Hand-over after visiting a maker of school technology kits. They supply a large school-catalogue company, which reopens the contract every year and drops any kit that comes back broken.

They need a wooden electric tank kit: a small tracked tank with a turret and a gun, which pupils from about eight years old build in class and then drive across the floor. Volume is 20,000 kits a year.

What they asked for:

- Pupils build it with one small screwdriver. No glue and no soldering.
- It drives straight ahead; steering isn't needed. Speed on a level floor is 0.1 to 0.25 m/s.
- It climbs over the edge of a 10 mm book.
- It runs at 3 V on AA alkaline cells (IEC LR6, up to 14.5 mm across and 50.5 mm long), which the schools stock themselves. It draws no more than 0.9 W while driving on a level floor. Teachers change the cells between lessons without tools, and a pupil can switch it off by hand.
- The top of the turret opens and shuts by hand.
- Built and shut, it stands in a classroom tray of 230 x 140 x 100 mm. With cells it weighs no more than 250 g.
- A child leans on the shut turret with 50 N, or grips the tank under its belly with 50 N. The tip of the gun takes a sideways push of 5 N. Nothing may break or stay bent.
- It is used indoors and dry, on tables and hard floors.
- The safety standard for electric toys, IEC 62115, applies. That includes a tank held fast with the power on.

The catalogue company will take samples into a classroom before it signs, so building by children's hands counts as much as driving.

The designer's answer:

**What the drive has to do**

At about 210 g the tank weighs 2.1 N. A 10 mm edge should meet a sloping run of track, not a vertical one, so I lift the front end wheel well above the road wheels. With axles at 18.5 and 36.5 mm, the run between them rises at about 23 degrees and covers edges up to some 17 mm. Taking the whole weight up that slope costs 2.1 x sin 23° = 0.8 N. I allow another 0.8 N for friction in axles and tracks, so I want more than 1.6 N of pull.

Steering would need a motor for each track. Two motors would draw about 1.3 W with the same load shared between them, against 0.9 W allowed. One motor driving both tracks through a common axle is enough.

I choose a stock TT gear motor, 1:48, that comes with a 2 mm steel axle fitted. It is rated at 200 rpm, 0.08 N m and 1 A stalled at 6 V, and gives half of each at 3 V. On a track radius of 18.5 mm that is 0.04 / 0.0185 = 2.2 N at stall and 0.19 m/s running free. At the friction load of 0.015 N m it slows to about 62 rpm, or 0.12 m/s, and takes 0.15 + 0.35 x 0.015 / 0.04 = 0.28 A, or 0.84 W. A 1:120 gearbox would pull harder but reach only 0.08 m/s.

**Plates that a child can join**

The body is 2.5 mm plywood, laser-cut and left bare. At 20,000 kits a year this needs no tooling, and the slots can follow each batch's measured sheet. Press-fit tabs alone would loosen as the sheet varies. Loose nuts in T-slots are fiddly for an eight-year-old. So each tab enters a slot 2.6 mm wide, and where the joint has to be drawn tight, a 2.3 x 6 tapping screw bites into a 1.6 mm slit in the tab. The screw's head is 4.4 mm across, so it bridges the slot. The tab ends 0.2 mm under the outer face, which lets the head draw the joint tight.

Two hull sides stand 70 mm apart and carry every axle. The deck, bow plate and stern plate are screwed between them; the sloping front plate is only trapped. The face grain runs along each plate's span.

The stern plate has to let the gearbox through. That leaves a bridge 12 mm wide under the gearbox, just where fingers grip. With 50 N spread over the 30 mm bridge, bending gives 595 N mm / 12.5 mm³ square to the sloping plate and 344 N mm / 60 mm³ in its plane, about 53 MPa together. That is close to what thin birch plywood bears along its grain, and it is the weakest place in the hull.

The turret is a box of two sides, a front and a rear, with a roof that swings on two square tabs in round holes. Shut, the roof rests on the rear plate. A 50 N lean in the middle of its 52.5 mm span gives 657 N mm / 45 mm³ = 15 MPa.

The gun is a 5 mm beech dowel. Held in one 2.5 mm plate it would wobble, so it runs through the turret and its butt enters the rear plate, 50 mm behind. The front plate leans back 6 degrees so that its hole, cut square to the sheet, lines up with the raised gun. A 5 N push at the tip gives 483 N mm / 12.3 mm³ = 39 MPa, against roughly 100 MPa for beech.

**Wheels, axles and tracks**

The motor's axle is 2 mm, so the three idler axles are 2 mm C45 wire too and all eight wheels share one bore. The axles turn in 2.3 mm holes in the plywood. This does without bushes, but the holes' wear has to be tested.

The wheels are moulded in black PP, 35 mm across at the ends and 31 mm on the road axles. At 80,000 of each a year they pay for their moulds. A tight bore over its whole length would be too hard to push on, so the bore guides the axle and grips it only in a 2.5 mm land at its blind floor, which is also the stop. I estimate 80 N to push a wheel home. That is a lot for a small child; the tank can be laid on its side and pressed against the table.

The hubs of all eight wheels reach to 0.5 mm from the hull. Road wheels with hubs 4 mm shorter would each need a loose collar in the gap, four more pieces for a child to thread on.

The tracks are stock endless rubber belts, 405 mm long inside and stretched 4 % over the wheels. This needs no tensioner. They drive by friction, with guide humps down both flanks of the wheels. Each side must pass 2.2 / 2 = 1.1 N at stall. I estimate that a new belt passes 2.6 N and an aged one 1.5 N.

**Motor, cells and leads**

The gear motor hangs under the deck in a moulded ABS fork. It snaps in, and its axle is located by the hull sides. Driving forward lifts the front of the gearbox, so the reaction of 0.04 / 0.0175 = 2.3 N presses it against the fork's base and not on the catches. The gearbox leaves about 9 mm of the motor's steel can bare, where a finger can reach it. I order the motor with a rubber sleeve over that part, 1 mm thick and held between the gearbox and the motor's strap.

The cells could sit in the hull, but then the tank would have to be turned over to change them. I put an open two-cell holder with a knife switch on the rear deck, behind the turret. Two screws clamp holder, deck and fork together. The two leads drop through a 3.4 mm hole in the deck's corner, pass a clip on the fork, and are hooked and twisted on to the motor's tags. A plug would not pass that hole.

**Order of building**

The turret comes first and is screwed to the deck from below. Then follow the holder and fork, the leads, and the gear motor. The right hull side goes on over the axle, and the stern and bow plates are screwed to it at once, so only the front plate is held by hand while the left side closes the hull. Idler axles, wheels, gun, tracks and cells finish it. Tracks and cells come off again without tools.

**Check against the brief**

- One screwdriver, no glue or solder: met. Whether pupils can build all of it is to be tested, because of the 80 N at each wheel.
- Speed: to be tested, since the friction is an estimate. By calculation it is 0.12 m/s loaded to 0.19 m/s free at 3 V; once the cells sag below about 2.7 V, it falls under 0.1 m/s. Alkaline cells soon do, so friction must come down, unless the buyer, still to be asked, wants the speed only at 3 V.
- 10 mm edge: to be tested, for grip on the edge. By calculation the pull is enough, 1.6 N needed against 2.2 N at stall, and the hull is 14.5 mm off the floor.
- 3 V: met, and cells of 14.5 x 50.5 mm fit, with 15.2 mm between their middles and 52.4 mm between the eyelets. 0.9 W: to be tested, since 0.84 W on a level floor leaves little room for more friction than I allow.
- Cells and switch by hand, opening turret: met.
- Tray: met, about 208 x 123 x 88 mm over gun, tracks and ears, in 230 x 140 x 100 mm.
- Mass: about 210 g with cells, an estimate; to be weighed.
- 50 N on the turret: missed as drawn. Leaning on the middle of the roof puts 17.5 N on each rear road wheel, 14.75 mm out from the middle of the hull side's thickness, and about 330 MPa in the axle. The roof's rear edge lies 4 mm behind that axle, so a lean there tips the tank back, with 26 N on each of the axle's wheels and about 490 MPa in it, near the yield of drawn C45. At a rear corner the nearer wheel takes 37 N, and about 690 MPa leaves the axle bent. A thicker axle would no longer match the motor's, so the road axles must be 2 mm spring-steel wire. Close to an ear, one small roof tab takes nearly all of the lean: 78 N mm / 2.3 mm³ = 34 MPa across the face grain, too much for thin plywood. The turret front, 0.4 mm under the roof, must rise to carry it.
- 50 N under the belly: to be tested, because of the stern bridge. If it fails, a 3 mm stern plate with wider slots brings 53 MPa down to 38 MPa.
- 5 N on the gun: met, 39 MPa.
- IEC 62115: not met yet, and still to be tested. Held fast, the motor takes 3 x 0.5 = 1.5 W. There is no fuse, and I expect a rise of 45 to 50 K, which is at or over the limit for metal that a child can touch. The rubber sleeve therefore keeps fingers off the motor's metal can. Sleeve and motor must pass together with the tank held fast before any kit, even a sample, goes to a classroom. The standard's short-circuit test of the holder's bare contacts is open too; failing it, they need a cover.
- Indoors and dry: met, bare plywood bears that.
- 20,000 a year: the processes suit it; not costed.

design.py (build123d, millimetres) builds the pieces and their assembly, and ends with product, the parts list, where each made piece names the folder of its shop programs. Its other words: bodies: what moves as one, the first standing still; joins: how the copies of a body hold; joints: a tree, each at 0 in the pose drawn; flexible: thin and springy; stops: copies that meet at the end of a range; couples: gears, screws, belts and cables; rolls: how it runs on the floor; cables: drawn only; order: each copy with the way it comes from, and how far; show: about six seconds of the product at work; along: threaded on before the wire is fixed; in_place: wound, tied or threaded where it sits; yearly: how many are made in a year; spec: the ratings, loads, sizes and flows of such a product; drives: what moves each axis; tolerances: datums, sizes and fits that matter, by piece. Part 1 of 2:

FILE: design.py
"""Wooden electric tank kit: plywood hull and turret, a 48:1 gear motor on the rear axle, two rubber tracks."""
from math import acos, atan2, cos, degrees, dist, radians, sin, tan

from build123d import *


# Running gear; places are (x, z), x forward
END_WHEEL_D, END_WHEEL_W = 35, 16
ROAD_WHEEL_D, ROAD_WHEEL_W = 31, 15
WHEEL_FACE_Y = 59.5
TRACK_T = 3  # stands this far off the treads
ROAD_X, ROAD_Z = 38, ROAD_WHEEL_D / 2 + TRACK_T
DRIVE_AT, FRONT_AT = (-77, 35.5), (76, 36.5)
REAR_ROAD_AT, FRONT_ROAD_AT = (-ROAD_X, ROAD_Z), (ROAD_X, ROAD_Z)
AXLE_D, AXLE_L, AXLE_CHAMFER = 2, 115, 0.3  # 2 mm toy axle
AXLE_HOLE = 2.3  # the axles run in the plywood
END_FLOAT = 0.5  # on each side, with the wheels pushed home
LEAD_IN = 0.3
DRAFT, FINE_DRAFT = 1, 0.6

# Wheels
LUGS, TREAD_RIBS, SPOKES = 20, 72, 6
LUG_H, LUG_W, LUG_SLANT = 1.2, 2.5, 22
TREAD_PARTING = 7  # behind the face, where the lugs end and the ribbed band begins
BLOCKS_FROM, BLOCKS_UNDER, BAND_W, RIB_W, RIB_H, GROOVE_W, GROOVE_DEPTH = 4.6, 0.35, 2.4, 0.75, 0.25, 0.8, 0.4
FACE_STEP, SHOULDER_R, TYRE_WALL, DISC_T = 1, 1.9, 1.25, 2
SPOKE_RIB_W, SPOKE_RIB_H, WINDOW_R, WINDOW_BEVEL = 1.2, 2.2, 0.9, 8
CAP_RING, DIMPLE_D, DIMPLE_DEPTH = (1.4, 2), 1.2, 0.5
HUB_D, HUB_BLEND = 5.2, 1.5
# The blind bore stops on the axle's end. It guides the axle and grips it only in a short land at its floor: 80 N push a wheel home
AXLE_GRIP, HUB_GRIP_L, HUB_GUIDE, HUB_GUIDE_L, HUB_RELIEF = 1.91, 2.5, 2.06, 7.5, 2.9
GRIP_TOLERANCE = 0.035  # each way, gauged with pins on both kinds of wheel: the land alone keeps a wheel on, and is tight on the thinnest wire
HUB_FLOOR = AXLE_L / 2 - WHEEL_FACE_Y
END_FACE = dict(d=25.2, spoke=2.8, inner=5.6, outer=10.7, dimples=3.7, cap_sides=0)
ROAD_FACE = dict(d=23.3, spoke=1.9, inner=4.7, outer=9.8, dimples=3.4, cap_sides=6)

# Endless toy track, a stock moulding of 55 Shore A that is round when slack; drawn as fitted. Heights count outward from the treads
TRACK_Y, TRACK_W, TRACK_BARS = 51, 21, 46
# Stretched 4 % it is taut with 1.9 N and passes 2.6 N by friction, or 1.5 N when long and aged; a stalled motor asks 1.1 N
TRACK_SLACK_L = 405  # inside
STRAND_UNDER, STRAND_TOP, STRAND_W, STRAND_Y = 0.35, 1.6, 2, 4.6
PAD_PRESS, PAD_FLAT = 0.15, 4.6  # under each bar the strands press on the treads with a pad
EDGE_UNDER, EDGE_TOP, EDGE_W = -0.8, 0.7, 1.8
BAR_L, BAR_T, BAR_EDGE, LIP_H, LIP_W = 6, 1.5, 0.9, 0.5, 0.9
GUIDE_H, GUIDE_L = 2, 7.6  # the humps reach down both flanks of the wheels, past the lugs' shoulders
RIVET_D, RIVET_H = 1, 0.3

# Plywood joints: a tab in a slot, and a screw that bites into the tab's open slit and spreads the tab in the slot
PLY = 2.5  # set to each batch's measured sheet; slots and tabs follow
SLOT_W, TAB_PLAY = PLY + 0.1, 0.2
TAB_H = PLY - 0.2  # ends under the face, so the screw's head draws the joint tight
HULL_TAB, SHORT_TAB = 10, 8
TAB_LEAD_IN = 0.5
SCREW_D, SCREW_L, SCREW_HOLE = 2.3, 6, 2.5
SLIT_W, SLIT_L = 1.6, SCREW_L + 0.6

# Hull; a seat is the middle of a plate's tab: x, z and the plate's angle
HULL_HALF = 35  # inside
HULL_BOTTOM, HULL_TOP, DECK_Z = 14.5, 54, 51.5
KEEL_X, SHOULDER_X, STERN_X, RIM_END_X = 50, 60.5, -86, -77.5
SLOPE, NOSE_R = 30, 3
DECK_FRONT, DECK_TABS_X, DECK_R = 59.3, (46, -26), 3
STERN_TAB_X = -70  # a third tab, without a screw
LEAD_HOLE_D, LEAD_HOLE_X, LEAD_HOLE_Y = 3.4, -81, 31
GLACIS_L, GLACIS_SEAT = 26, (71.1, 43, -SLOPE)
BOW_SEAT, STERN_SEAT = (63, 25.7, SLOPE), (-63, 25.7, -SLOPE)
BELLY_BELOW, BELLY_ABOVE = 20, 11  # bow and stern plate, from the tab
NOTCH_W, NOTCH_BELOW = 30, 8  # lets the gearbox through the stern plate

# Turret and barrel
TURRET_REAR, TURRET_FRONT, TURRET_TOP, TURRET_HALF = -42, 17, 86, 22
TURRET_X = (TURRET_REAR + TURRET_FRONT) / 2
EAR_R, EAR_HOLE, PIVOT_W, ROOF_PLAY = 3.2, 3.7, 2.2, 0.3
ROOF_PIVOT = (TURRET_FRONT - EAR_R, TURRET_TOP - PLY / 2)
ROOF_OPEN = 187.5  # it then lies on the barrel
ELEVATION, TURRET_TAB_Z = 6, 67.2
FRONT_SEAT, REAR_SEAT = (12.7, TURRET_TAB_Z, 90 + ELEVATION), (-38.75, TURRET_TAB_Z, 90)
FRONT_BELOW, FRONT_ABOVE, BARREL_ABOVE = 15.4, 15.9, 0.6
BARREL_D, BARREL_OUT = 5, 97.8
BARREL_HOLE, BARREL_GRIP, NIBS, NIB_W = 5.4, 4.92, 3, 0.9  # the dowel crushes the nibs in its hole, with about 30 N
BARREL_L, BARREL_LEAD_IN = 150, 0.4
SPIGOT_D, SPIGOT_L, SPIGOT_POINT, SPIGOT_HOLE = 2.5, 2, 0.6, 2.8  # the butt enters the turret's rear plate, and stops on its shoulder

# TT gear motor 1:48, sold with its steel axle fitted; z along the axle, x toward the motor
CASE_BACK, CASE_FRONT, CASE_W, CASE_HALF, CASE_R = -11.3, 26.3, 22.5, 9.4, 5
CRADLE_END, CRADLE_HALF = 37.5, 8.75
LUG_X, MOUNTING_X, MOUNTING_Y, MOUNTING_D = -14.3, 20.5, 8.75, 3
PEG_X, PEG_D, PEG_H = 11, 4, 2
CASE_SCREW_X, CASE_SCREW_Y, CASE_SCREW_D, CASE_SCREW_L = 23.3, 5.6, 2, 14
HOOK_X, HOOK_L, HOOK_W, HOOK_H = 29.5, 3, 3, 0.8
STRAP_W, STRAP_T, STRAP_END = 8.6, 1.1, 27.3
STUB_D, STUB_FLATS, STUB_END, STUB_RING_D, STUB_RING_H = 5.4, 3.7, 18.4, 9, 0.8
KNURL_TEETH, KNURL_CREST, KNURL_ROOT, KNURL_L = 12, 2.05, 1.93, 3.5  # on both ends of the axle, for the wheels
MOTOR_D, MOTOR_FLATS, CAN_L, CAP_L, MOTOR_BOSS_D, MOTOR_BOSS_H = 20.1, 15.1, 20, 5, 6.1, 1.6
TAG_R, TAG_L = 6.6, 3
SLEEVE_T = 1  # rubber, keeps fingers off the can; fits under the strap
MOTOR_BACK = CASE_FRONT + CAN_L + CAP_L

# Forked motor mount
MOUNT_W, MOUNT_LEG, MOUNT_BARB, LATCH_PLAY = 6, 2, 0.85, 0.2
MOUNT_BASE = DECK_Z - PLY - DRIVE_AT[1] - CASE_W / 2
MOUNT_SCREW_Y, MOUNT_SCREW_L, MOUNT_PILOT, MOUNT_BOSS_H = 15.3, 10, 1.8, 7
CLIP_L, CLIP_T, CLIP_NIB = 4.8, 1.2, 0.2  # two fingers on each boss; the right pair pinches the leads

# Holder for two AA cells (IEC LR6, to 14.5 x 50.5), with a knife switch between them
HOLDER_X, HOLDER_W, HOLDER_L, HOLDER_H = -59.5, 32, 58, 15
HOLDER_END, HOLDER_FLOOR, HOLDER_SIDE_H, RECESS_D, RECESS = 1.5, 1.6, 8.8, 7.3, 0.6
CELL_D, CELL_L, CELL_X, CELL_Z = 14.3, 50.3, 7.6, 8.8
EYELET_D, EYELET_HEAD, PETAL_W = 3, 0.5, 1.8
CONTACT_D, CONTACT_HUB, CONTACT_H, CONTACT_PRESS = 8, 3.8, 0.8, 0.15
LEAD_EXIT = (1.1, 3.2)  # the leads in their slot, from the tray's middle and underside
TAG_END = (5.2, 3.9)  # they stay insulated up to these short tags, between which stands a rib
DIVIDER_W, DIVIDER_H, WALL_STEP = 1, 1.5, 0.15
BLADE_L, BLADE_W, BLADE_T, BLADE_SHUT, BLADE_OPEN = 30, 5.6, 0.5, 8, 164
HOLDER_INSIDE = HOLDER_L / 2 - HOLDER_END
BUTTON_Y = HOLDER_INSIDE - CONTACT_H - EYELET_HEAD
LEAD_D = 1.5
CLIP_Y, CLIP_DROP = MOUNT_SCREW_Y + SCREW_D + LEAD_D + 0.25, MOUNT_BOSS_H - CLIP_T - LEAD_D / 2

ON_BASE = (Align.CENTER, Align.CENTER, Align.MIN)
UNDER_TOP = (Align.CENTER, Align.CENTER, Align.MAX)


def polar(r, angle, centre=(0, 0)):
    return centre[0] + r * cos(radians(angle)), centre[1] + r * sin(radians(angle))


def round_step(d, z0, z1, mode=Mode.ADD):
    """A round hub or hole from z0 to z1."""
    with Locations((0, 0, min(z0, z1))):
        Cylinder(d / 2, abs(z1 - z0), align=ON_BASE, mode=mode)


# ---------------------------------------------------------------- plywood

def slots(length, *seats):
    """Cuts the slots for the tabs of the plates that sit there."""
    with Locations(*[Location((x, z), angle) for x, z, angle in seats]):
        Rectangle(length + TAB_PLAY, SLOT_W, mode=Mode.SUBTRACT)


def tab_pair(length, reach):
    """A strip along y whose two ends are tabs with a lead-in."""
    with BuildSketch() as strip:
        Rectangle(length, 2 * reach)
        chamfer(strip.vertices(), TAB_LEAD_IN)
    return strip.sketch


def cross_plate(back, ahead, half, tab, tabs_at=(0,), slit=True):
    """The outline of a plate that stands between two sides, with its tabs."""
    tabs = tab_pair(tab, half + TAB_H)
    with BuildSketch() as plate:
        with Locations(((back + ahead) / 2, 0)):
            Rectangle(ahead - back, 2 * half)
        with Locations(*[(x, 0) for x in tabs_at]):
            add(tabs)
            if slit:
                with GridLocations(0, 2 * (half + PLY) - SLIT_L, 1, 2):
                    Rectangle(SLIT_W, SLIT_L, mode=Mode.SUBTRACT)
    return plate.sketch


def make_hull_side():
    rise = tan(radians(SLOPE))
    nose_x = (KEEL_X + SHOULDER_X + (HULL_TOP - HULL_BOTTOM) / rise) / 2
    deck_mid = DECK_Z - PLY / 2
    with BuildPart() as side:
        with BuildSketch() as outline:
            Polygon((-KEEL_X, HULL_BOTTOM), (KEEL_X, HULL_BOTTOM), (nose_x, HULL_BOTTOM + (nose_x - KEEL_X) * rise),
                    (SHOULDER_X, HULL_TOP), (RIM_END_X, HULL_TOP), (RIM_END_X, DECK_Z), (STERN_X, DECK_Z),
                    (STERN_X, HULL_BOTTOM - (STERN_X + KEEL_X) * rise), align=None)
            fillet(outline.vertices().filter_by(lambda v: v.X > RIM_END_X or v.Y < DRIVE_AT[1]), NOSE_R)
            slots(HULL_TAB, *[(x, deck_mid, 0) for x in (*DECK_TABS_X, STERN_TAB_X)], BOW_SEAT, STERN_SEAT)
            slots(SHORT_TAB, GLACIS_SEAT)
            with Locations(DRIVE_AT, REAR_ROAD_AT, FRONT_ROAD_AT, FRONT_AT):
                Circle(AXLE_HOLE / 2, mode=Mode.SUBTRACT)
        extrude(amount=PLY)
    return side.part


def make_deck():
    stern_tabs = tab_pair(HULL_TAB, HULL_HALF + TAB_H)
    with BuildPart() as deck:
        with BuildSketch() as outline:
            add(cross_plate(STERN_X, DECK_FRONT, HULL_HALF, HULL_TAB, DECK_TABS_X))
            fillet(outline.vertices().group_by(Axis.X)[0], DECK_R)
            with Locations((STERN_TAB_X, 0)):
                add(stern_tabs)
            slots(HULL_TAB, *[(TURRET_X, way * (TURRET_HALF + PLY / 2), 0) for way in (-1, 1)])
            with Locations((LEAD_HOLE_X, -LEAD_HOLE_Y), (LEAD_HOLE_X, LEAD_HOLE_Y)):
                Circle(LEAD_HOLE_D / 2, mode=Mode.SUBTRACT)
            with Locations((HOLDER_X, -MOUNT_SCREW_Y), (HOLDER_X, MOUNT_SCREW_Y)):
                Circle(SCREW_HOLE / 2, mode=Mode.SUBTRACT)
        extrude(amount=PLY)
    return deck.part


def make_glacis():
    with BuildPart() as glacis:
        extrude(cross_plate(-GLACIS_L / 2, GLACIS_L / 2, HULL_HALF, SHORT_TAB, slit=False), amount=PLY)
    return glacis.part


def make_bow_plate():
    with BuildPart() as plate:
        extrude(cross_plate(-BELLY_BELOW, BELLY_ABOVE, HULL_HALF, HULL_TAB), amount=PLY)
    return plate.part


def make_stern_plate():
    """The face grain runs from tab to tab, along the bridge under the gearbox."""
    with BuildPart() as plate:
        with BuildSketch():
            add(cross_plate(-BELLY_ABOVE, BELLY_BELOW, HULL_HALF, HULL_TAB))
            with Locations((NOTCH_BELOW, 0)):
                RectangleRounded(NOTCH_W, NOTCH_W, 2, align=(Align.MAX, Align.CENTER), mode=Mode.SUBTRACT)
        extrude(amount=PLY)
    return plate.part


def make_turret_side():
    tab = tab_pair(HULL_TAB, TAB_H)
    with BuildPart() as side:
        with BuildSketch() as outline:
            Polygon((TURRET_REAR, DECK_Z), (TURRET_FRONT, DECK_Z), (TURRET_FRONT, ROOF_PIVOT[1]), ROOF_PIVOT,
                    (ROOF_PIVOT[0], TURRET_TOP), (TURRET_REAR, TURRET_TOP), align=None)
            fillet(outline.vertices().group_by(Axis.Y)[0], 0.8)
            with Locations(ROOF_PIVOT):
                Circle(EAR_R)
                Circle(EAR_HOLE / 2, mode=Mode.SUBTRACT)
            with Locations((TURRET_X, DECK_Z)):
                add(tab)
            with Locations((TURRET_X, DECK_Z - PLY + SLIT_L / 2)):
                Rectangle(SLIT_W, SLIT_L, mode=Mode.SUBTRACT)
            slots(SHORT_TAB, FRONT_SEAT, REAR_SEAT)
        extrude(amount=PLY)
    return side.part


def make_turret_front():
    with BuildSketch() as hole:
        Circle(BARREL_HOLE / 2)
        with PolarLocations(BARREL_HOLE / 2, NIBS):
            Rectangle(NIB_W, NIB_W, mode=Mode.SUBTRACT)
        Circle(BARREL_GRIP / 2)
    with BuildPart() as plate:
        with BuildSketch():
            add(cross_plate(-FRONT_BELOW, FRONT_ABOVE, TURRET_HALF, SHORT_TAB))
            with Locations((BARREL_ABOVE, 0)):
                add(hole.sketch, mode=Mode.SUBTRACT)
        extrude(amount=PLY)
    return plate.part


def make_turret_rear():
    butt = BARREL_ABOVE * cos(radians(ELEVATION)) - (BARREL_L - SPIGOT_L / 2 - BARREL_OUT) * sin(radians(ELEVATION))
    with BuildPart() as plate:
        with BuildSketch():
            add(cross_plate(DECK_Z + TAB_PLAY - TURRET_TAB_Z, TURRET_TOP - PLY - TURRET_TAB_Z, TURRET_HALF, SHORT_TAB))
            with Locations((butt, 0)):
                Circle(SPIGOT_HOLE / 2, mode=Mode.SUBTRACT)
        extrude(amount=PLY)
    return plate.part


def make_roof():
    length = ROOF_PIVOT[0] + PIVOT_W / 2 - TURRET_REAR
    pivots = tab_pair(PIVOT_W, TURRET_HALF + PLY)
    with BuildPart() as roof:
        with BuildSketch():
            with Locations((PIVOT_W / 2 - length / 2, 0)):
                Rectangle(length, 2 * (TURRET_HALF - ROOF_PLAY))
            add(pivots)
        extrude(amount=PLY)
    return roof.part


def make_barrel():
    """The muzzle lies on z = 0."""
    with BuildPart() as barrel:
        Cylinder(BARREL_D / 2, BARREL_L - SPIGOT_L, align=ON_BASE)
        chamfer(barrel.edges().sort_by(Axis.Z)[-1], BARREL_LEAD_IN)
        round_step(SPIGOT_D, BARREL_L - SPIGOT_L, BARREL_L)
        chamfer(barrel.edges().sort_by(Axis.Z)[-1], SPIGOT_POINT)
    return barrel.part


# ---------------------------------------------------------------- running gear

def wheel_lug(r, face_r):
    """One lug: it climbs the sidewall at a slant, turns the shoulder and crosses the outer half of the tread."""
    foot, knee = face_r + 0.6, r - 1.4
    lean = (knee - foot) * tan(radians(LUG_SLANT))
    with BuildPart() as lug:
        for z, half in ((-TREAD_PARTING, LUG_W / 2), (0, LUG_W / 2 - TREAD_PARTING * tan(radians(DRAFT)))):
            with BuildSketch(Plane.XY.offset(z)):
                Polygon((foot, lean - half + 0.25), (knee, -half), (r + 1, -half), (r + 1, half), (knee, half), (foot, lean + half - 0.25), align=None)
        loft(ruled=True)
        with BuildSketch(Plane.YZ):
            Polygon((foot + 0.2, -1.3), (r - LUG_H - 1.2, -1.6), (r - LUG_H - 0.5, -3.4), (r - LUG_H - 0.5, -TREAD_PARTING), (r, -TREAD_PARTING),
                    (r - 0.15, -1.5), (r - 1, -0.35), (foot + 0.6, -0.35), align=None)
        revolve(axis=Axis.Z, mode=Mode.INTERSECT)
    return lug.part


def wheel_windows(face):
    """The six windows between the spokes."""
    half = 180 / SPOKES
    apex = face["spoke"] / 2 / sin(radians(half))
    with BuildSketch() as window:
        Polygon((apex, 0), polar(face["d"], -half, (apex, 0)), polar(face["d"], half, (apex, 0)), align=None)
        Circle(face["outer"], mode=Mode.INTERSECT)
        Rectangle(2 * face["inner"], face["d"], mode=Mode.SUBTRACT)
        fillet(window.vertices().filter_by(lambda v: abs(v.Y) > 0.1), WINDOW_R)
    with BuildSketch() as windows:
        with PolarLocations(0, SPOKES):
            add(window.sketch)
    return windows.sketch


def wheel(d, width, hub_l, face):
    """A hollow toy wheel, open behind; its face lies on z = 0. Every face leans away from the parting, so the tread is
    highest in its middle, and both strands of the track lie on the same radius."""
    r, face_r = d / 2, face["d"] / 2
    carcass, blocks, rim = r - LUG_H, r - BLOCKS_UNDER, r - (width - TREAD_PARTING) * tan(radians(DRAFT))
    grip_end, guide_end = HUB_FLOOR - HUB_GRIP_L, HUB_FLOOR - HUB_GUIDE_L
    tyre = [(face_r, 0), (face_r + 0.1, -FACE_STEP), (carcass - 0.05, -FACE_STEP), (carcass, -BLOCKS_FROM), (blocks, -BLOCKS_FROM - 0.1),
            (blocks + 0.05, -TREAD_PARTING), (r, -TREAD_PARTING), (rim, -width)]
    hollow = [(rim - TYRE_WALL, -width), (rim - TYRE_WALL - 0.3, -TREAD_PARTING), (carcass - TYRE_WALL, -2 * DISC_T), (face_r - 0.3, -DISC_T)]
    hub = [(HUB_D / 2 + 0.2, -DISC_T), (HUB_D / 2, -hub_l), (HUB_RELIEF / 2 + LEAD_IN, -hub_l), (HUB_RELIEF / 2, LEAD_IN - hub_l),
           (HUB_RELIEF / 2 - 0.15, guide_end - 2 * LEAD_IN), (HUB_GUIDE / 2, guide_end), (HUB_GUIDE / 2, grip_end - LEAD_IN),
           (AXLE_GRIP / 2, grip_end), (AXLE_GRIP / 2, HUB_FLOOR), (0, HUB_FLOOR)]
    rib_from, rib_to = HUB_D / 2 - 0.5, carcass - TYRE_WALL / 2
    lug = wheel_lug(r, face_r)
    with BuildPart() as body:
        with BuildSketch(Plane.XZ) as section:
            Polygon((0, 0), *tyre, *hollow, *hub, align=None)
            fillet(section.vertices().sort_by_distance((carcass, -FACE_STEP))[0], SHOULDER_R)
            fillet(section.vertices().sort_by_distance(hub[0])[0], HUB_BLEND)
        revolve(axis=Axis.Z)
        extrude(wheel_windows(face), amount=-DISC_T, taper=WINDOW_BEVEL, mode=Mode.SUBTRACT)
        with BuildSketch(Plane.XY.offset(-DISC_T)):  # a rib behind each spoke
            with PolarLocations((rib_from + rib_to) / 2, SPOKES, 180 / SPOKES):
                Rectangle(rib_to - rib_from, SPOKE_RIB_W)
        extrude(amount=-SPOKE_RIB_H, taper=DRAFT)
        with BuildSketch():  # mock hub cap and wheel nuts
            for radius, mode in ((CAP_RING[1], Mode.ADD), (CAP_RING[0], Mode.SUBTRACT)):
                if face["cap_sides"]:
                    RegularPolygon(radius, face["cap_sides"], rotation=180 / SPOKES, mode=mode)
                else:
                    Circle(radius, mode=mode)
            with PolarLocations(face["dimples"], SPOKES):
                Circle(DIMPLE_D / 2)
        extrude(amount=-DIMPLE_DEPTH, mode=Mode.SUBTRACT)
        with BuildSketch(Plane.XY.offset(-width)):  # grooves between the blocks of the inner half
            with PolarLocations(r, LUGS, 180 / LUGS):
                Rectangle(2 * GROOVE_DEPTH, GROOVE_W)
        extrude(amount=width - TREAD_PARTING - BAND_W - 0.2, taper=DRAFT, mode=Mode.SUBTRACT)
        with BuildSketch(Plane.XY.offset(-TREAD_PARTING)):  # ribbed band
            with PolarLocations(r, TREAD_RIBS):
                Rectangle(2 * RIB_H, RIB_W)
        extrude(amount=-BAND_W, taper=DRAFT)
        with PolarLocations(0, LUGS):
            add(lug)
    return body.part


HUB_L = WHEEL_FACE_Y - HULL_HALF - PLY - END_FLOAT  # runs against the hull side


def make_end_wheel():
    return wheel(END_WHEEL_D, END_WHEEL_W, HUB_L, END_FACE)


def make_road_wheel():
    return wheel(ROAD_WHEEL_D, ROAD_WHEEL_W, HUB_L, ROAD_FACE)


TRACK_WHEELS = [(REAR_ROAD_AT, ROAD_WHEEL_D / 2), (FRONT_ROAD_AT, ROAD_WHEEL_D / 2), (FRONT_AT, END_WHEEL_D / 2), (DRIVE_AT, END_WHEEL_D / 2)]


def track_runs():
    """The outward direction of each straight run, from one wheel to the next."""
    pairs = zip(TRACK_WHEELS, TRACK_WHEELS[1:] + TRACK_WHEELS[:1])
    return [degrees(atan2(b[1] - a[1], b[0] - a[0]) - acos((ra - rb) / dist(a, b))) for (a, ra), (b, rb) in pairs]


def track_line(height):
    """The edges of the loop round the four wheels at that height, beginning with the ground run."""
    runs, edges = track_runs(), []
    for k, out in enumerate(runs):
        (a, ra), (b, rb) = TRACK_WHEELS[k], TRACK_WHEELS[(k + 1) % 4]
        ra, rb = ra + height, rb + height
        wrap = (runs[(k + 1) % 4] - out) % 360
        edges.append(Edge.make_line(polar(ra, out, a), polar(rb, out, b)))
        edges.append(Edge.make_three_point_arc(*[polar(rb, out + wrap * f, b) for f in (0, 0.5, 1)]))
    return edges


def track_band(low, high):
    return Face(Wire(track_line(high)), [Wire(track_line(low))])


def bar_places():
    """Even steps along the strands, from the middle of the ground run; each place has y pointing outward."""
    edges = track_line(STRAND_TOP / 2)
    pitch, places = sum(e.length for e in edges) / TRACK_BARS, []
    for n in range(TRACK_BARS):
        along, k = ROAD_X + n * pitch, 0
        while along > edges[k % 8].length:
            along, k = along - edges[k % 8].length, k + 1
        edge = edges[k % 8]
        point, way = edge @ (along / edge.length), edge % (along / edge.length)
        places.append(Location(point, degrees(atan2(way.Y, way.X)) + 180) * Pos(0, -STRAND_TOP / 2))
    return places


def bar_section(top, x):
    """An arch that is flat between the strands and comes down to the edge bands."""
    half, under = TRACK_W / 2, TRACK_T - LIP_H - BAR_T
    inside = [(half, 0), (half - EDGE_W, 0), (STRAND_Y + STRAND_W, under)]
    with BuildSketch(Plane.ZY.offset(x)) as section:
        with BuildLine():
            Polyline((half, BAR_EDGE), *inside, *[(-y, z) for y, z in inside[::-1]], (-half, BAR_EDGE))
            TangentArc((-half / 2, top), (-half, BAR_EDGE), tangent=(-1, 0))
            Line((-half / 2, top), (half / 2, top))
            TangentArc((half / 2, top), (half, BAR_EDGE), tangent=(1, 0))
        make_face()
    return section.sketch


def track_bar():
    """One crowned cross bar: two lips that run out at its ends, two mock rivets with a dash beside each,
    a pad under each strand and a guide hump under each end."""
    top = TRACK_T - LIP_H
    with BuildPart() as bar:
        extrude(bar_section(top, 0), amount=BAR_L / 2, both=True)
        for way in (-1, 1):
            extrude(bar_section(TRACK_T, way * (BAR_L - LIP_W) / 2), amount=LIP_W / 2, both=True)
        with Locations(*[Location((0, top, way * STRAND_Y), (-90, 0, 0)) for way in (-1, 1)]):
            Cone(RIVET_D / 2, RIVET_D / 4, RIVET_H, align=ON_BASE)
        with Locations(*[(0, top, way * STRAND_Y + RIVET_D) for way in (-1, 1)]):
            Box(2 * RIVET_D, RIVET_H, RIVET_D / 2)
        with BuildSketch(*[Plane.XY.offset(way * STRAND_Y) for way in (-1, 1)]):
            Polygon((-PAD_FLAT / 2, -PAD_PRESS), (PAD_FLAT / 2, -PAD_PRESS), (GUIDE_L / 2, STRAND_TOP / 2), (BAR_L / 2, STRAND_TOP - 0.4),
                    (-BAR_L / 2, STRAND_TOP - 0.4), (-GUIDE_L / 2, STRAND_TOP / 2), align=None)
        extrude(amount=STRAND_W / 2, both=True)
        with BuildSketch(Plane.XY.offset(-TRACK_W / 2), Plane.XY.offset(TRACK_W / 2 - EDGE_W)):
            with BuildLine():
                ThreePointArc((-GUIDE_L / 2, EDGE_UNDER / 2), (0, -GUIDE_H), (GUIDE_L / 2, EDGE_UNDER / 2))
                Polyline((GUIDE_L / 2, EDGE_UNDER / 2), (BAR_L / 2, 0), (-BAR_L / 2, 0), (-GUIDE_L / 2, EDGE_UNDER / 2))
            make_face()
        extrude(amount=EDGE_W, dir=(0, 0, 1))
    return bar.part


def make_track():
    bar = track_bar()
    with BuildPart() as track:
        with BuildSketch(*[Plane.XY.offset(way * STRAND_Y) for way in (-1, 1)]):
            add(track_band(STRAND_UNDER, STRAND_TOP))
        extrude(amount=STRAND_W / 2, both=True)
        with BuildSketch(*[Plane.XY.offset(way * (TRACK_W - EDGE_W) / 2) for way in (-1, 1)]):
            add(track_band(EDGE_UNDER, EDGE_TOP))
        extrude(amount=EDGE_W / 2, both=True)
        with Locations(*bar_places()):
            add(bar)
    return track.part


def make_idler_axle():
    with BuildPart() as axle:
        Cylinder(AXLE_D / 2, AXLE_L)
        chamfer(axle.edges().filter_by(GeomType.CIRCLE), AXLE_CHAMFER)
    return axle.part


def drafted_prism(outline):
    """A part of the mount: that outline, drafted both ways from the parting at z = 0."""
    with BuildPart() as prism:
        for z in (-MOUNT_W / 2, 0, MOUNT_W / 2):
            with BuildSketch(Plane.XY.offset(z)):
                Polygon(*outline, align=None)
                if z:
                    offset(amount=-abs(z) * tan(radians(FINE_DRAFT)), kind=Kind.INTERSECTION)
        loft(ruled=True)
    return prism.part


def make_motor_mount():
    """A fork under the deck: the gearbox snaps in between its legs. The section lies in x and y, the deck on y = 0."""
    inner = CASE_HALF + 0.05
    outer, catch = inner + MOUNT_LEG, -MOUNT_BASE - CASE_W - LATCH_PLAY
    boss_in, boss_out = MOUNT_SCREW_Y - SCREW_D, MOUNT_SCREW_Y + SCREW_D
    half = [(boss_out, 0), (boss_out, -MOUNT_BOSS_H), (boss_in, -MOUNT_BOSS_H), (boss_in, -MOUNT_BASE), (outer, -MOUNT_BASE),
            (outer, catch - 2.4), (inner + 0.5, catch - 2.4), (inner - MOUNT_BARB, catch - 0.6), (inner - MOUNT_BARB, catch), (inner, catch), (inner, -MOUNT_BASE)]
    root, tip = boss_out - CLIP_T, boss_out + CLIP_L
    finger = [(root, 0), (tip - 1.2, 0), (tip - 0.8, -CLIP_NIB), (tip, LEAD_IN), (tip, CLIP_T), (root, CLIP_T)]
    fork = drafted_prism([*[(-x, y) for x, y in half], *half[::-1]])
    fingers = [drafted_prism([(side * x, way * (LEAD_D / 2 + y) - CLIP_DROP) for x, y in finger][::side * way]) for side in (-1, 1) for way in (-1, 1)]
    with BuildPart() as mount:
        add([fork, *fingers])
        with Locations(*[Location((way * MOUNT_SCREW_Y, 0, 0), (90, 0, 0)) for way in (-1, 1)]):
            Cylinder(MOUNT_PILOT / 2, MOUNT_BOSS_H, align=ON_BASE, mode=Mode.SUBTRACT)
    return mount.part


# ---------------------------------------------------------------- bought gear motor, from outside

CASE_SCREWS = [(CASE_SCREW_X, way * CASE_SCREW_Y) for way in (-1, 1)]


def case_half():
    """From the seam at z = 0: the gears' box with its lug, the motor's cradle and a hook for the strap."""
    with BuildPart() as half:
        with BuildSketch() as outline:
            with Locations(((CASE_BACK + CASE_FRONT) / 2, 0)):
                Rectangle(CASE_FRONT - CASE_BACK, CASE_W)
            fillet(outline.vertices().group_by(Axis.X)[0], CASE_R)
        extrude(amount=CASE_HALF)
        with BuildSketch(Plane.YZ.offset(CASE_FRONT)):
            Circle(CASE_W / 2 - 0.05)
            Rectangle(CASE_W, CRADLE_HALF, align=(Align.CENTER, Align.MIN), mode=Mode.INTERSECT)
            add(motor_section(0), mode=Mode.SUBTRACT)
        extrude(amount=CRADLE_END - CASE_FRONT)
        with BuildSketch():
            with Locations((LUG_X + 1.2, 0)):
                RectangleRounded(7.4, 5.4, 1)
        extrude(amount=1.4)
        round_step(STUB_RING_D, CASE_HALF, CASE_HALF + STUB_RING_H)
        with BuildSketch(Plane.XZ):
            Polygon((HOOK_X, CRADLE_HALF), (HOOK_X + HOOK_L, CRADLE_HALF), (HOOK_X + 0.8, CRADLE_HALF + HOOK_H), (HOOK_X, CRADLE_HALF + HOOK_H), align=None)
        extrude(amount=HOOK_W / 2, both=True)
        round_step(STUB_D + 0.2, 0, STUB_END, Mode.SUBTRACT)
        with Locations((LUG_X, 0), (MOUNTING_X, -MOUNTING_Y), (MOUNTING_X, MOUNTING_Y)):
            round_step(MOUNTING_D, 0, CASE_HALF, Mode.SUBTRACT)
    return half.part


def make_gearbox_base():
    with BuildPart() as base:
        add(case_half())
        with Locations(*CASE_SCREWS):
            round_step(CASE_SCREW_D, 0, CASE_SCREW_L - CASE_HALF + 2, Mode.SUBTRACT)
    return base.part


def make_gearbox_lid():
    with BuildPart() as lid:
        add(case_half())
        with Locations((PEG_X, 0)):
            round_step(PEG_D, CASE_HALF, CASE_HALF + PEG_H)
        with Locations(*CASE_SCREWS):
            round_step(CASE_SCREW_D + 0.2, 0, CASE_HALF, Mode.SUBTRACT)
    return lid.part


def make_axle_sleeve():
    """The gearbox's output, with a flatted stub on each side."""
    flat_l = STUB_END - CASE_HALF - STUB_RING_H - 0.4
    with BuildPart() as sleeve:
        Cylinder(STUB_D / 2, 2 * STUB_END)
        with Locations(*[(0, side * (STUB_FLATS + STUB_D) / 2, way * (STUB_END - flat_l / 2)) for side in (-1, 1) for way in (-1, 1)]):
            Box(STUB_D, STUB_D, flat_l, mode=Mode.SUBTRACT)
        Cylinder(AXLE_D / 2, 2 * STUB_END, mode=Mode.SUBTRACT)
    return sleeve.part


def make_driven_axle():
    start, end = AXLE_L / 2 - KNURL_L, AXLE_L / 2 - AXLE_CHAMFER
    teeth = [polar((KNURL_ROOT if k % 2 else KNURL_CREST) / 2, 180 * k / KNURL_TEETH) for k in range(2 * KNURL_TEETH)]
    with BuildPart() as axle:
        add(make_idler_axle())
        for z in (-end, start):
            round_step(KNURL_CREST, z, z + end - start, Mode.SUBTRACT)
            with BuildSketch(Plane.XY.offset(z)):
                Polygon(*teeth, align=None)
            extrude(amount=end - start)
    return axle.part


def motor_section(z, inset=0):
    with BuildSketch(Plane.XY.offset(z)) as section:
        Circle(MOTOR_D / 2 - inset)
        Rectangle(MOTOR_D, MOTOR_FLATS - 2 * inset, mode=Mode.INTERSECT)
    return section.sketch


def make_motor_can():
    with BuildPart() as can:
        extrude(motor_section(0), amount=-CAN_L)
        fillet(can.faces().sort_by(Axis.Z)[-1].edges(), 0.9)
    return can.part


def make_motor_cap():
    with BuildPart() as cap:
        extrude(motor_section(-CAN_L, 0.1), amount=-CAP_L)
        fillet(cap.faces().sort_by(Axis.Z)[0].edges(), 1)
        round_step(MOTOR_BOSS_D, -CAN_L - CAP_L - MOTOR_BOSS_H, -CAN_L - CAP_L)
    return cap.part


def make_can_sleeve():
    """A rubber tube, stretched over the bare part of the can and the end cap; it lies between the cradle and the strap."""
    with BuildPart() as sleeve:
        with BuildSketch(Plane.XY.offset(CASE_FRONT - CRADLE_END)):
            Circle(MOTOR_D / 2 + SLEEVE_T)
            Rectangle(2 * MOTOR_D, MOTOR_FLATS + 2 * SLEEVE_T, mode=Mode.INTERSECT)
            add(motor_section(0), mode=Mode.SUBTRACT)
        extrude(amount=CRADLE_END - MOTOR_BACK)
    return sleeve.part


def make_motor_tag():
    with BuildPart() as tag:
        Box(0.4, 2.2, TAG_L, align=UNDER_TOP)
        with Locations((0, 0, 1.1 - TAG_L)):
            Cylinder(0.5, 1, rotation=(0, 90, 0), mode=Mode.SUBTRACT)
    return tag.part


def make_motor_strap():
    """A U over the motor's end cap; the legs point to -z, and their windows catch the hooks."""
    length = MOTOR_BACK - STRAP_END
    with BuildPart() as strap:
        with BuildSketch(Plane.YZ) as section:
            with Locations((0, -length)):
                Rectangle(2 * (CRADLE_HALF + STRAP_T), length + STRAP_T, align=(Align.CENTER, Align.MIN))
                fillet(section.vertices().group_by(Axis.Y)[-1], STRAP_T)
                Rectangle(2 * CRADLE_HALF, length, align=(Align.CENTER, Align.MIN), mode=Mode.SUBTRACT)
        extrude(amount=STRAP_W / 2, both=True)
        round_step(MOTOR_BOSS_D + 0.2, 0, STRAP_T, Mode.SUBTRACT)
        with Locations((0, 0, HOOK_X - MOTOR_BACK)):
            Box(HOOK_W + 0.4, 4 * CRADLE_HALF, HOOK_L + 0.4, align=ON_BASE, mode=Mode.SUBTRACT)
    return strap.part


# ---------------------------------------------------------------- other bought parts

def tapping_screw(d, length):
    head_r, head_h = 0.96 * d, 0.83 * d
    with BuildPart() as screw:
        with BuildSketch(Plane.XZ):
            with BuildLine():
                Polyline((0.4 * d, head_h), (0, head_h), (0, -length), (0.1 * d, -length), (d / 2, 0.8 * d - length), (d / 2, 0), (head_r, 0), (head_r, head_h / 2))
                RadiusArc((head_r, head_h / 2), (0.4 * d, head_h), -0.7 * d)
            make_face()
        revolve(axis=Axis.Z)
        for plane in (Plane.XZ, Plane.YZ):  # cross recess
            with BuildSketch(plane):
                Polygon((-0.55 * d, head_h), (-0.15 * d, 0.3 * head_h), (0.15 * d, 0.3 * head_h), (0.55 * d, head_h), align=None)
            extrude(amount=0.12 * d, both=True, mode=Mode.SUBTRACT)
    return screw.part


def make_plate_screw():
    return tapping_screw(SCREW_D, SCREW_L)


def make_mount_screw():
    return tapping_screw(SCREW_D, MOUNT_SCREW_L)


def make_case_screw():
    return tapping_screw(CASE_SCREW_D, CASE_SCREW_L)


def make_holder_tray():
    """The cells lie along y; the leads leave at -y, the switch is at +y."""
    side, clip_in, clip_out, clip_top = HOLDER_W / 2, 6, 19, 13
    with BuildPart() as tray:
        with BuildSketch(Plane.XZ) as end:
            Rectangle(HOLDER_W, HOLDER_H, align=(Align.CENTER, Align.MIN))
            fillet(end.vertices().group_by(Axis.Y)[-1], 3.5)
            fillet(end.vertices().group_by(Axis.Y)[0], 1)
        extrude(amount=HOLDER_L / 2, both=True)
        fillet(tray.faces().filter_by(Axis.Y).edges(), 0.4)
        with BuildSketch(Plane.XZ):  # two troughs, whose outer walls curl over the cells
            with Locations((-CELL_X, CELL_Z), (CELL_X, CELL_Z)):
                Circle(CELL_Z - HOLDER_FLOOR)
            with Locations((0, HOLDER_FLOOR)):
                Rectangle(2 * CELL_X, HOLDER_H, align=(Align.CENTER, Align.MIN))
            with Locations((0, CELL_Z)):
                Rectangle(2 * CELL_X + CELL_D - 1.2, HOLDER_H, align=(Align.CENTER, Align.MIN))
        extrude(amount=HOLDER_INSIDE, both=True, mode=Mode.SUBTRACT)
        with BuildSketch(Plane.YZ) as walls:  # each long wall rises to two clips
            half = [(clip_in + 1, HOLDER_SIDE_H - 0.8), (clip_in, clip_top), (clip_out - 2, clip_top), (clip_out + 1, HOLDER_SIDE_H),
                    (HOLDER_INSIDE, HOLDER_SIDE_H), (HOLDER_INSIDE, HOLDER_H)]
            Polygon(*half, *[(-y, z) for y, z in half[::-1]], align=None)
            fillet(walls.vertices().filter_by(lambda v: abs(abs(v.X) - clip_out + 2) < 0.1), 3)
        extrude(amount=side, both=True, mode=Mode.SUBTRACT)
        with Locations(*[Location((x, way * HOLDER_L / 2, CELL_Z), (90, 0, 0)) for x in (-CELL_X, CELL_X) for way in (-1, 1)]):
            Cylinder(RECESS_D / 2, 2 * RECESS, mode=Mode.SUBTRACT)
            Cylinder(EYELET_D / 2, 2 * HOLDER_END, mode=Mode.SUBTRACT)
        with BuildSketch(Plane.XZ.offset(HOLDER_INSIDE)):
            with Locations((0, LEAD_EXIT[1])):
                SlotOverall(2 * LEAD_EXIT[0] + LEAD_D + 1.6, LEAD_D + 1.2)
        extrude(amount=HOLDER_END, mode=Mode.SUBTRACT)
        with BuildSketch(Plane.XZ.offset(HOLDER_INSIDE)):  # the rib between plus and minus
            with Locations((0, LEAD_EXIT[1] + LEAD_D)):
                Rectangle(DIVIDER_W, clip_top - LEAD_EXIT[1] - LEAD_D, align=(Align.CENTER, Align.MIN))
        extrude(amount=-DIVIDER_H)
        with Locations((-side, 0, 0), (side, 0, 0)):  # the long walls stand back from the end walls
            Box(2 * WALL_STEP, 2 * HOLDER_INSIDE, HOLDER_H, align=ON_BASE, mode=Mode.SUBTRACT)
        with Locations((0, HOLDER_L / 2, HOLDER_H / 2)):
            Box(0.8, 0.8, 8, mode=Mode.SUBTRACT)
        with GridLocations(0, 2 * MOUNT_SCREW_Y / 3, 1, 4):
            Cylinder(SCREW_HOLE / 2, HOLDER_FLOOR, align=ON_BASE, mode=Mode.SUBTRACT)
    return tray.part


def make_holder_eyelet():
    """z = 0 is the end wall's inner face; outside, the tube is clinched in six round petals."""
    r, out, head = EYELET_D / 2, RECESS - HOLDER_END, CONTACT_H + EYELET_HEAD
    with BuildPart() as eyelet:
        with BuildSketch(Plane.XZ):
            Polygon((r - 0.4, head), (r - 0.4, out - 0.3), (r + 0.2, out - 0.8), (r + 1, out - 0.7), (r + 1.5, out), (r, out),
                    (r, CONTACT_H), (r + 1, CONTACT_H), (r + 0.8, head), align=None)
        revolve(axis=Axis.Z)
        with BuildSketch(Plane.XY.offset(out)):
            Circle(EYELET_D + 1)
            Circle(r + 0.1, mode=Mode.SUBTRACT)
            with PolarLocations(r + 0.5, 6):
                Circle(PETAL_W / 2, mode=Mode.SUBTRACT)
        extrude(amount=-1, mode=Mode.SUBTRACT)
    return eyelet.part


def holder_contact(tail):
    """A stepped washer; its springy rim stands nearer to the wall than the blade is thick, and has a lead-in for it."""
    rim = BLADE_T - CONTACT_PRESS
    with BuildPart() as contact:
        with BuildSketch(Plane.XY.offset(rim)):
            Circle(CONTACT_D / 2)
            if tail:
                SlotCenterPoint((tail / 2, 0), (tail, 0), LEAD_D)
        extrude(amount=CONTACT_H - rim)
        if not tail:
            chamfer(contact.edges().group_by(Axis.Z)[0], 2 * CONTACT_PRESS)
        round_step(CONTACT_HUB, 0, rim)
        Cylinder(EYELET_D / 2, CONTACT_H, align=ON_BASE, mode=Mode.SUBTRACT)
    return contact.part


def make_switch_contact():
    return holder_contact(0)


def make_lead_tag():
    return holder_contact(dist((CELL_X, CELL_Z), TAG_END))


def make_holder_spring():
    """Conical, 9 long when free; drawn pressed by its cell."""
    wire, turns = 0.5, 3
    height = HOLDER_INSIDE - CONTACT_H - (CELL_L - BUTTON_Y) - wire + 0.15
    steps = 4 * turns
    coil = [(*polar(3.7 - 1.7 * k / steps, 90 * k), wire / 2 + height * k / steps) for k in range(steps + 1)]
    with BuildPart() as spring:
        with BuildLine() as path:
            for k in range(0, steps, 2):
                ThreePointArc(*coil[k:k + 3])
        with BuildSketch(Plane(coil[0], z_dir=path.wire() % 0)):
            Circle(wire / 2)
        sweep(path=path.wire())
    return spring.part


def make_knife_blade():
    """Pivots at the origin; the notch drops over the hub of the other contact."""
    with BuildPart() as blade:
        with BuildSketch():
            SlotCenterPoint(((BLADE_L - BLADE_W / 2) / 2, 0), (0, 0), BLADE_W)
            Circle(CONTACT_HUB / 2 + 1.3)
            Circle(CONTACT_HUB / 2 + 0.03, mode=Mode.SUBTRACT)
            with Locations(polar(2 * CELL_X, -BLADE_SHUT)):
                Circle(CONTACT_HUB / 2, mode=Mode.SUBTRACT)
                Rectangle(CONTACT_HUB, BLADE_W, rotation=-BLADE_SHUT, align=(Align.CENTER, Align.MAX), mode=Mode.SUBTRACT)
        extrude(amount=BLADE_T)
    return blade.part


def make_cell():
    # The kit is sold without its cells; they are drawn fitted, as it runs
    with BuildPart() as cell:
        Cylinder(CELL_D / 2, CELL_L - 1.2, align=ON_BASE)
        chamfer(cell.edges().filter_by(GeomType.CIRCLE), 0.45)
        round_step(5.1, CELL_L - 1.2, CELL_L)
    return cell.part


# ---------------------------------------------------------------- places

RIGHT, LEFT = -1, 1
BOTH = (RIGHT, LEFT)
GEARBOX = Location((DRIVE_AT[0], 0, DRIVE_AT[1]), (-90, 0, 0))
MOTOR = GEARBOX * Location(Plane((CASE_FRONT, 0, 0), x_dir=(0, 1, 0), z_dir=(-1, 0, 0)))
HOLDER = Location((HOLDER_X, 0, DECK_Z))


def seated(seat):
    """A cross plate with the middle of its tabs on that seat."""
    return Location((seat[0], 0, seat[1]), (0, -seat[2], 0)) * Pos(0, 0, -PLY / 2)


def upright(y):
    """A side or track, drawn in x and z, with its face z = 0 at y."""
    return Location((0, y, 0), (90, 0, 0))


def facing(at, y, way, turn=0):
    """At (x, z) and y out from the middle, with z pointing out of that side."""
    return Location((at[0], way * y, at[1]), (-90 * way, 0, turn))

def in_holder(x, way, turn=0):
    """On the inner face of an end wall, with z pointing at the cell."""
    return HOLDER * Location((x, way * HOLDER_INSIDE, CELL_Z), (90 * way, 0, turn))


if __name__ == "__main__":
    hull_side, turret_side, track = make_hull_side(), make_turret_side(), make_track()
    end_wheel, road_wheel, idler_axle = make_end_wheel(), make_road_wheel(), make_idler_axle()
    plate_screw, mount_screw, case_screw = make_plate_screw(), make_mount_screw(), make_case_screw()
    eyelet, contact, lead_tag, spring = make_holder_eyelet(), make_switch_contact(), make_lead_tag(), make_holder_spring()
    motor_tag, cell = make_motor_tag(), make_cell()
    hull_screws = [(x, DECK_Z - PLY / 2) for x in DECK_TABS_X] + [BOW_SEAT, STERN_SEAT]
    tag_dip = degrees(atan2(CELL_Z - TAG_END[1], CELL_X - TAG_END[0]))
    assembly = Compound(children=[
        Location((0, 0, DECK_Z - PLY)) * make_deck(),  # Deck-1
        *[upright(y) * hull_side for y in (-HULL_HALF, HULL_HALF + PLY)],  # Hull side
        seated(GLACIS_SEAT) * make_glacis(),  # Glacis-1
        seated(BOW_SEAT) * make_bow_plate(),  # Bow plate-1
        seated(STERN_SEAT) * make_stern_plate(),  # Stern plate-1
        *[facing(at, HULL_HALF + PLY, way) * plate_screw for way in BOTH for at in hull_screws],  # Plate screw
        *[upright(y) * turret_side for y in (-TURRET_HALF, TURRET_HALF + PLY)],  # Turret side
        seated(FRONT_SEAT) * make_turret_front(),  # Turret front-1
        seated(REAR_SEAT) * make_turret_rear(),  # Turret rear-1
        seated((*ROOF_PIVOT, 0)) * make_roof(),  # Roof-1
        seated(FRONT_SEAT) * Pos(BARREL_ABOVE, 0, PLY / 2 - BARREL_OUT) * make_barrel(),  # Barrel-1
        *[facing(at, TURRET_HALF + PLY, way, 20) * plate_screw for way in BOTH for at in (FRONT_SEAT, REAR_SEAT)],  # Plate screw
        *[Location((TURRET_X, way * (TURRET_HALF + PLY / 2), DECK_Z - PLY), (180, 0, 0)) * plate_screw for way in BOTH],  # Plate screw
        GEARBOX * Rot(180, 0, 0) * make_gearbox_base(),  # Gearbox base-1
        GEARBOX * make_gearbox_lid(),  # Gearbox lid-1
        *[GEARBOX * Pos(x, y, CASE_HALF) * case_screw for x, y in CASE_SCREWS],  # Case screw
        GEARBOX * make_axle_sleeve(),  # Axle sleeve-1
        GEARBOX * make_driven_axle(),  # Driven axle-1
        MOTOR * make_motor_can(),  # Motor can-1
        MOTOR * make_motor_cap(),  # Motor cap-1
        MOTOR * make_can_sleeve(),  # Can sleeve-1
        *[MOTOR * Pos(way * TAG_R, 0, -CAN_L - CAP_L) * motor_tag for way in BOTH],  # Motor tag
        MOTOR * Location((0, 0, -CAN_L - CAP_L), (180, 0, 0)) * make_motor_strap(),  # Motor strap-1
        Location(Plane.YZ.shift_origin((0, 0, DECK_Z - PLY)).offset(HOLDER_X)) * make_motor_mount(),  # Motor mount-1
        *[HOLDER * Pos(0, way * MOUNT_SCREW_Y, HOLDER_FLOOR) * mount_screw for way in BOTH],  # Mount screw
        HOLDER * make_holder_tray(),  # Holder tray-1
        *[in_holder(x, way) * eyelet for way in BOTH for x in (-CELL_X, CELL_X)],  # Holder eyelet
        *[in_holder(x, RIGHT, turn) * lead_tag for x, turn in ((-CELL_X, tag_dip), (CELL_X, 180 - tag_dip))],  # Lead tag
        *[in_holder(x, LEFT) * contact for x in (-CELL_X, CELL_X)],  # Switch contact
        *[in_holder(x, way) * Pos(0, 0, CONTACT_H) * spring for x, way in ((-CELL_X, LEFT), (CELL_X, RIGHT))],  # Holder spring
        in_holder(CELL_X, LEFT) * Location((0, 0, BLADE_T), (0, 180, BLADE_SHUT)) * make_knife_blade(),  # Knife blade-1
        *[HOLDER * facing((way * CELL_X, CELL_Z), BUTTON_Y - CELL_L, way) * cell for way in BOTH],  # Cell
        *[facing(at, 0, LEFT) * idler_axle for at in (REAR_ROAD_AT, FRONT_ROAD_AT, FRONT_AT)],  # Idler axle
        *[facing(at, WHEEL_FACE_Y, way, 28) * end_wheel for at in (DRIVE_AT, FRONT_AT) for way in BOTH],  # End wheel
        *[facing(at, WHEEL_FACE_Y, way, turn) * road_wheel for at, turn in ((REAR_ROAD_AT, 50), (FRONT_ROAD_AT, 57)) for way in BOTH],  # Road wheel
        *[upright(way * TRACK_Y) * track for way in BOTH],  # Track
    ])


def names(piece, *numbers):
    return [f"{piece}-{n}" for n in numbers]


def made(folder, material, finish):
    return {"folder": folder, "material": material, "finish": finish}


def put(copies, way, travel):
    return {"put": copies, "from": way, "travel": travel}


def one_by_one(copies, way, travel):
    return [put([copy], way, travel) for copy in copies]


def across(name, at, **more):
    """A hinge along y."""
    return {"name": name, "type": "hinge", "on": "hull", "moves": name, "at": [at[0], 0, at[1]], "axis": [0, 1, 0], **more}


def lead(finish, tag, arch, tag_z):
    """From its tag in the holder, out of the slot, over to the deck's corner hole, and forward through the mount's clip to the motor.
    tag: -1 for the rear one, whose lead lies on the inside of each bend, 1 for the front one."""
    apart = tag * (LEAD_D + 0.1) / 2
    bend = 3.75 * LEAD_D + apart
    x, y, z = HOLDER_X + tag * LEAD_EXIT[0], -HOLDER_INSIDE - HOLDER_END / 3, DECK_Z + LEAD_EXIT[1]
    hole_y, clip_y, under = -LEAD_HOLE_Y - apart, -CLIP_Y - apart, DECK_Z - PLY
    tag_x = DRIVE_AT[0] + MOTOR_BACK + TAG_L - 1.1
    return {"d": LEAD_D, "finish": finish, "through": [["hull", at, way] for at, way in (
        ([HOLDER_X + tag * TAG_END[0], CONTACT_H + LEAD_D / 2 - HOLDER_INSIDE, DECK_Z + TAG_END[1]], [-tag, 0, -0.3]),
        ([x, y, z], [0, -1, 0]),
        ([x - bend, y + 1 - bend, z], [-1, 0, 0]),
        ([LEAD_HOLE_X + bend, hole_y, DECK_Z + arch], [-1, 0, 0]),
        ([LEAD_HOLE_X, hole_y, DECK_Z + arch - bend], [0, 0, -1]),
        ([LEAD_HOLE_X, hole_y, under], [0, 0, -1]),
        ([LEAD_HOLE_X + 0.8 * CLIP_DROP, hole_y + 0.6 * CLIP_DROP, under - CLIP_DROP], [0.8, 0.6, 0]),
        ([HOLDER_X - MOUNT_W / 2, clip_y, under - CLIP_DROP], [1, 0, 0]),
        ([HOLDER_X + MOUNT_W / 2, clip_y, under - CLIP_DROP], [1, 0, 0]),
        ([tag_x - 10, clip_y, tag_z], [1, 0, 0]),
        ([tag_x, clip_y + 10, tag_z], [0, 1, 0]),
        ([tag_x, -1, tag_z], [0, 1, 0]))]}


# The gear motor is ordered to its usual rating, at 6 V: 200 rpm free, 0.08 N m and 1 A stalled. On two cells it gives half of each
VOLTS, RATED_VOLTS, RATED_RPM, RATED_STALL = 3, 6, 200, 0.08
AXLE_RPM, STALL_TORQUE = RATED_RPM * VOLTS / RATED_VOLTS, RATED_STALL * VOLTS / RATED_VOLTS
MOTOR_UNIT = f"TT gear motor 1:48, {VOLTS}-{RATED_VOLTS} V, {RATED_RPM} rpm, with steel axle {AXLE_D} x {AXLE_L}, knurled ends, can in a rubber sleeve"
HOLDER_UNIT = "battery holder 2 x AA with knife switch, 58 x 32 x 15, leads, 3 V 2 A"
TRACK_UNIT = f"rubber toy track belt, endless, {TRACK_W} wide, {TRACK_BARS} bars, {TRACK_SLACK_L} long, 55 Shore A"
UP, DOWN, AHEAD, TO_LEFT, TO_RIGHT = [0, 0, 1], [0, 0, -1], [1, 0, 0], [0, 1, 0], [0, -1, 0]
HOLDER_PARTS = ["Holder tray-1", *names("Holder eyelet", 1, 2, 3, 4), *names("Lead tag", 1, 2), *names("Switch contact", 1, 2),
                *names("Holder spring", 1, 2), "Knife blade-1"]
MOTOR_PARTS = ["Gearbox base-1", "Gearbox lid-1", *names("Case screw", 1, 2), "Motor can-1", "Motor cap-1", "Can sleeve-1", *names("Motor tag", 1, 2),
               "Motor strap-1", "Axle sleeve-1", "Driven axle-1"]

product = {
    "name": "Wooden electric tank kit",
    "yearly": 20000,
    "pieces": {
        "Deck": made("deck", "plywood", "plywood"),
        "Hull side": made("hull_side", "plywood", "plywood"),
        "Glacis": made("glacis", "plywood", "plywood"),
        "Bow plate": made("bow_plate", "plywood", "plywood"),
        "Stern plate": made("stern_plate", "plywood", "plywood"),
        "Turret side": made("turret_side", "plywood", "plywood"),
        "Turret front": made("turret_front", "plywood", "plywood"),
        "Turret rear": made("turret_rear", "plywood", "plywood"),
        "Roof": made("roof", "plywood", "plywood"),
        "Barrel": made("barrel", "beech", "beech"),
        "End wheel": made("end_wheel", "PP", "black plastic"),
        "Road wheel": made("road_wheel", "PP", "black plastic"),
        "Idler axle": made("idler_axle", "steel C45", "nickel"),
        "Motor mount": made("motor_mount", "ABS", "green plastic"),
        "Track": {"bought": TRACK_UNIT, "material": "TPE", "finish": "black rubber"},
        "Plate screw": {"bought": f"TAPPING {SCREW_D}x{SCREW_L}", "finish": "nickel"},
        "Mount screw": {"bought": f"TAPPING {SCREW_D}x{MOUNT_SCREW_L}", "finish": "nickel"},
        "Gearbox base": {"bought": MOTOR_UNIT, "material": "ABS", "finish": "yellow plastic", "grams": 5.2},
        "Gearbox lid": {"bought": MOTOR_UNIT, "material": "ABS", "finish": "yellow plastic", "grams": 5.2},
        "Case screw": {"bought": MOTOR_UNIT, "material": "steel", "finish": "nickel", "grams": 0.4},
        "Motor can": {"bought": MOTOR_UNIT, "material": "steel", "finish": "zinc steel", "grams": 15.4},
        "Motor cap": {"bought": MOTOR_UNIT, "material": "nylon", "finish": "black plastic", "grams": 1.4},
        "Can sleeve": {"bought": MOTOR_UNIT, "material": "TPE", "finish": "black rubber", "grams": 1, "flexible": True},
        "Motor tag": {"bought": MOTOR_UNIT, "material": "brass", "finish": "brass"},
        "Motor strap": {"bought": MOTOR_UNIT, "material": "PC", "finish": "clear", "grams": 0.7, "flexible": True},
        "Axle sleeve": {"bought": MOTOR_UNIT, "material": "nylon", "finish": "white plastic", "grams": 1},
        "Driven axle": {"bought": MOTOR_UNIT, "material": "steel C45", "finish": "nickel", "grams": 2.8},
        "Holder tray": {"bought": HOLDER_UNIT, "material": "PP", "finish": "black plastic", "grams": 6},
        "Holder eyelet": {"bought": HOLDER_UNIT, "material": "brass", "finish": "brass", "grams": 0.2},
        "Lead tag": {"bought": HOLDER_UNIT, "material": "brass", "finish": "nickel", "grams": 0.16},
        "Switch contact": {"bought": HOLDER_UNIT, "material": "phosphor bronze", "finish": "nickel", "grams": 0.15, "flexible": True},
        "Holder spring": {"bought": HOLDER_UNIT, "material": "spring steel", "finish": "nickel", "grams": 0.1, "flexible": True},
        "Knife blade": {"bought": HOLDER_UNIT, "material": "steel", "finish": "nickel", "grams": 0.6},
        "Cell": {"bought": "CELL AA", "finish": "black paint", "grams": 23},
    },
    "bodies": {
        "hull": ["Deck-1"],
        "drive axle": ["Driven axle-1", "Axle sleeve-1", *names("End wheel", 1, 2)],
        "rear road axle": ["Idler axle-1", *names("Road wheel", 1, 2)],
        "front road axle": ["Idler axle-2", *names("Road wheel", 3, 4)],
        "front axle": ["Idler axle-3", *names("End wheel", 3, 4)],
        "roof": ["Roof-1"],
        "switch": ["Knife blade-1"],
    },
    "joins": [
        ["Barrel-1", "Turret front-1", "press"],
        *[[hub, "Driven axle-1", "press"] for hub in names("End wheel", 1, 2)],
        *[[hub, "Idler axle-1", "press"] for hub in names("Road wheel", 1, 2)],
        *[[hub, "Idler axle-2", "press"] for hub in names("Road wheel", 3, 4)],
        *[[hub, "Idler axle-3", "press"] for hub in names("End wheel", 3, 4)],
        *[["Motor mount-1", half, "snap"] for half in ("Gearbox base-1", "Gearbox lid-1")],
        *[[cell, "Holder tray-1", "snap"] for cell in names("Cell", 1, 2)],
    ],
    "tolerances": {piece: {"features": [{"at": [0, 0, HUB_FLOOR - HUB_GRIP_L / 2], "d": AXLE_GRIP, "size": [-GRIP_TOLERANCE, GRIP_TOLERANCE]}]}
                   for piece in ("End wheel", "Road wheel")},
    "joints": [
        across("drive axle", DRIVE_AT),
        across("rear road axle", REAR_ROAD_AT),
        across("front road axle", FRONT_ROAD_AT),
        across("front axle", FRONT_AT),
        across("roof", ROOF_PIVOT, range=[0, ROOF_OPEN], holds_by="hand"),
        across("switch", (HOLDER_X + CELL_X, DECK_Z + CELL_Z), range=[0, BLADE_OPEN], holds_by=["Switch contact-2", "Knife blade-1"]),
    ],
    "stops": [
        {"joint": "roof", "at": 0, "between": ["Roof-1", "Turret rear-1"]},
        {"joint": "roof", "at": ROOF_OPEN, "between": ["Roof-1", "Barrel-1"]},
        {"joint": "switch", "at": 0, "between": ["Knife blade-1", "Switch contact-1"]},
        {"joint": "switch", "at": BLADE_OPEN, "between": ["Knife blade-1", "Holder tray-1"]},
    ],
    "couples": [
        {"follows": "front axle", "drive": "drive axle", "between": ["End wheel-3", "End wheel-1"], "belt": "Track-1"},
        {"follows": "rear road axle", "drive": "drive axle", "between": ["Road wheel-1", "End wheel-1"], "belt": "Track-1"},
        {"follows": "front road axle", "drive": "drive axle", "between": ["Road wheel-4", "End wheel-2"], "belt": "Track-2"},
    ],
    # 0.04 N m stalled and 100 rpm free at the axle: 0.19 m/s on the tracks
    "drives": [{"joint": "drive axle", "by": ["Gearbox base-1", "Driven axle-1"], "rated": 0.015, "peak": STALL_TORQUE, "speed": AXLE_RPM * 6, "brake": False}],
    # The road wheels roll on the tracks, and these on the floor; the drive axle turns them through the tracks
    "rolls": {"along": AHEAD, "wheels": [["rear road axle", "Road wheel-1"], ["front road axle", "Road wheel-3"]], "driven_by": "rear road axle"},
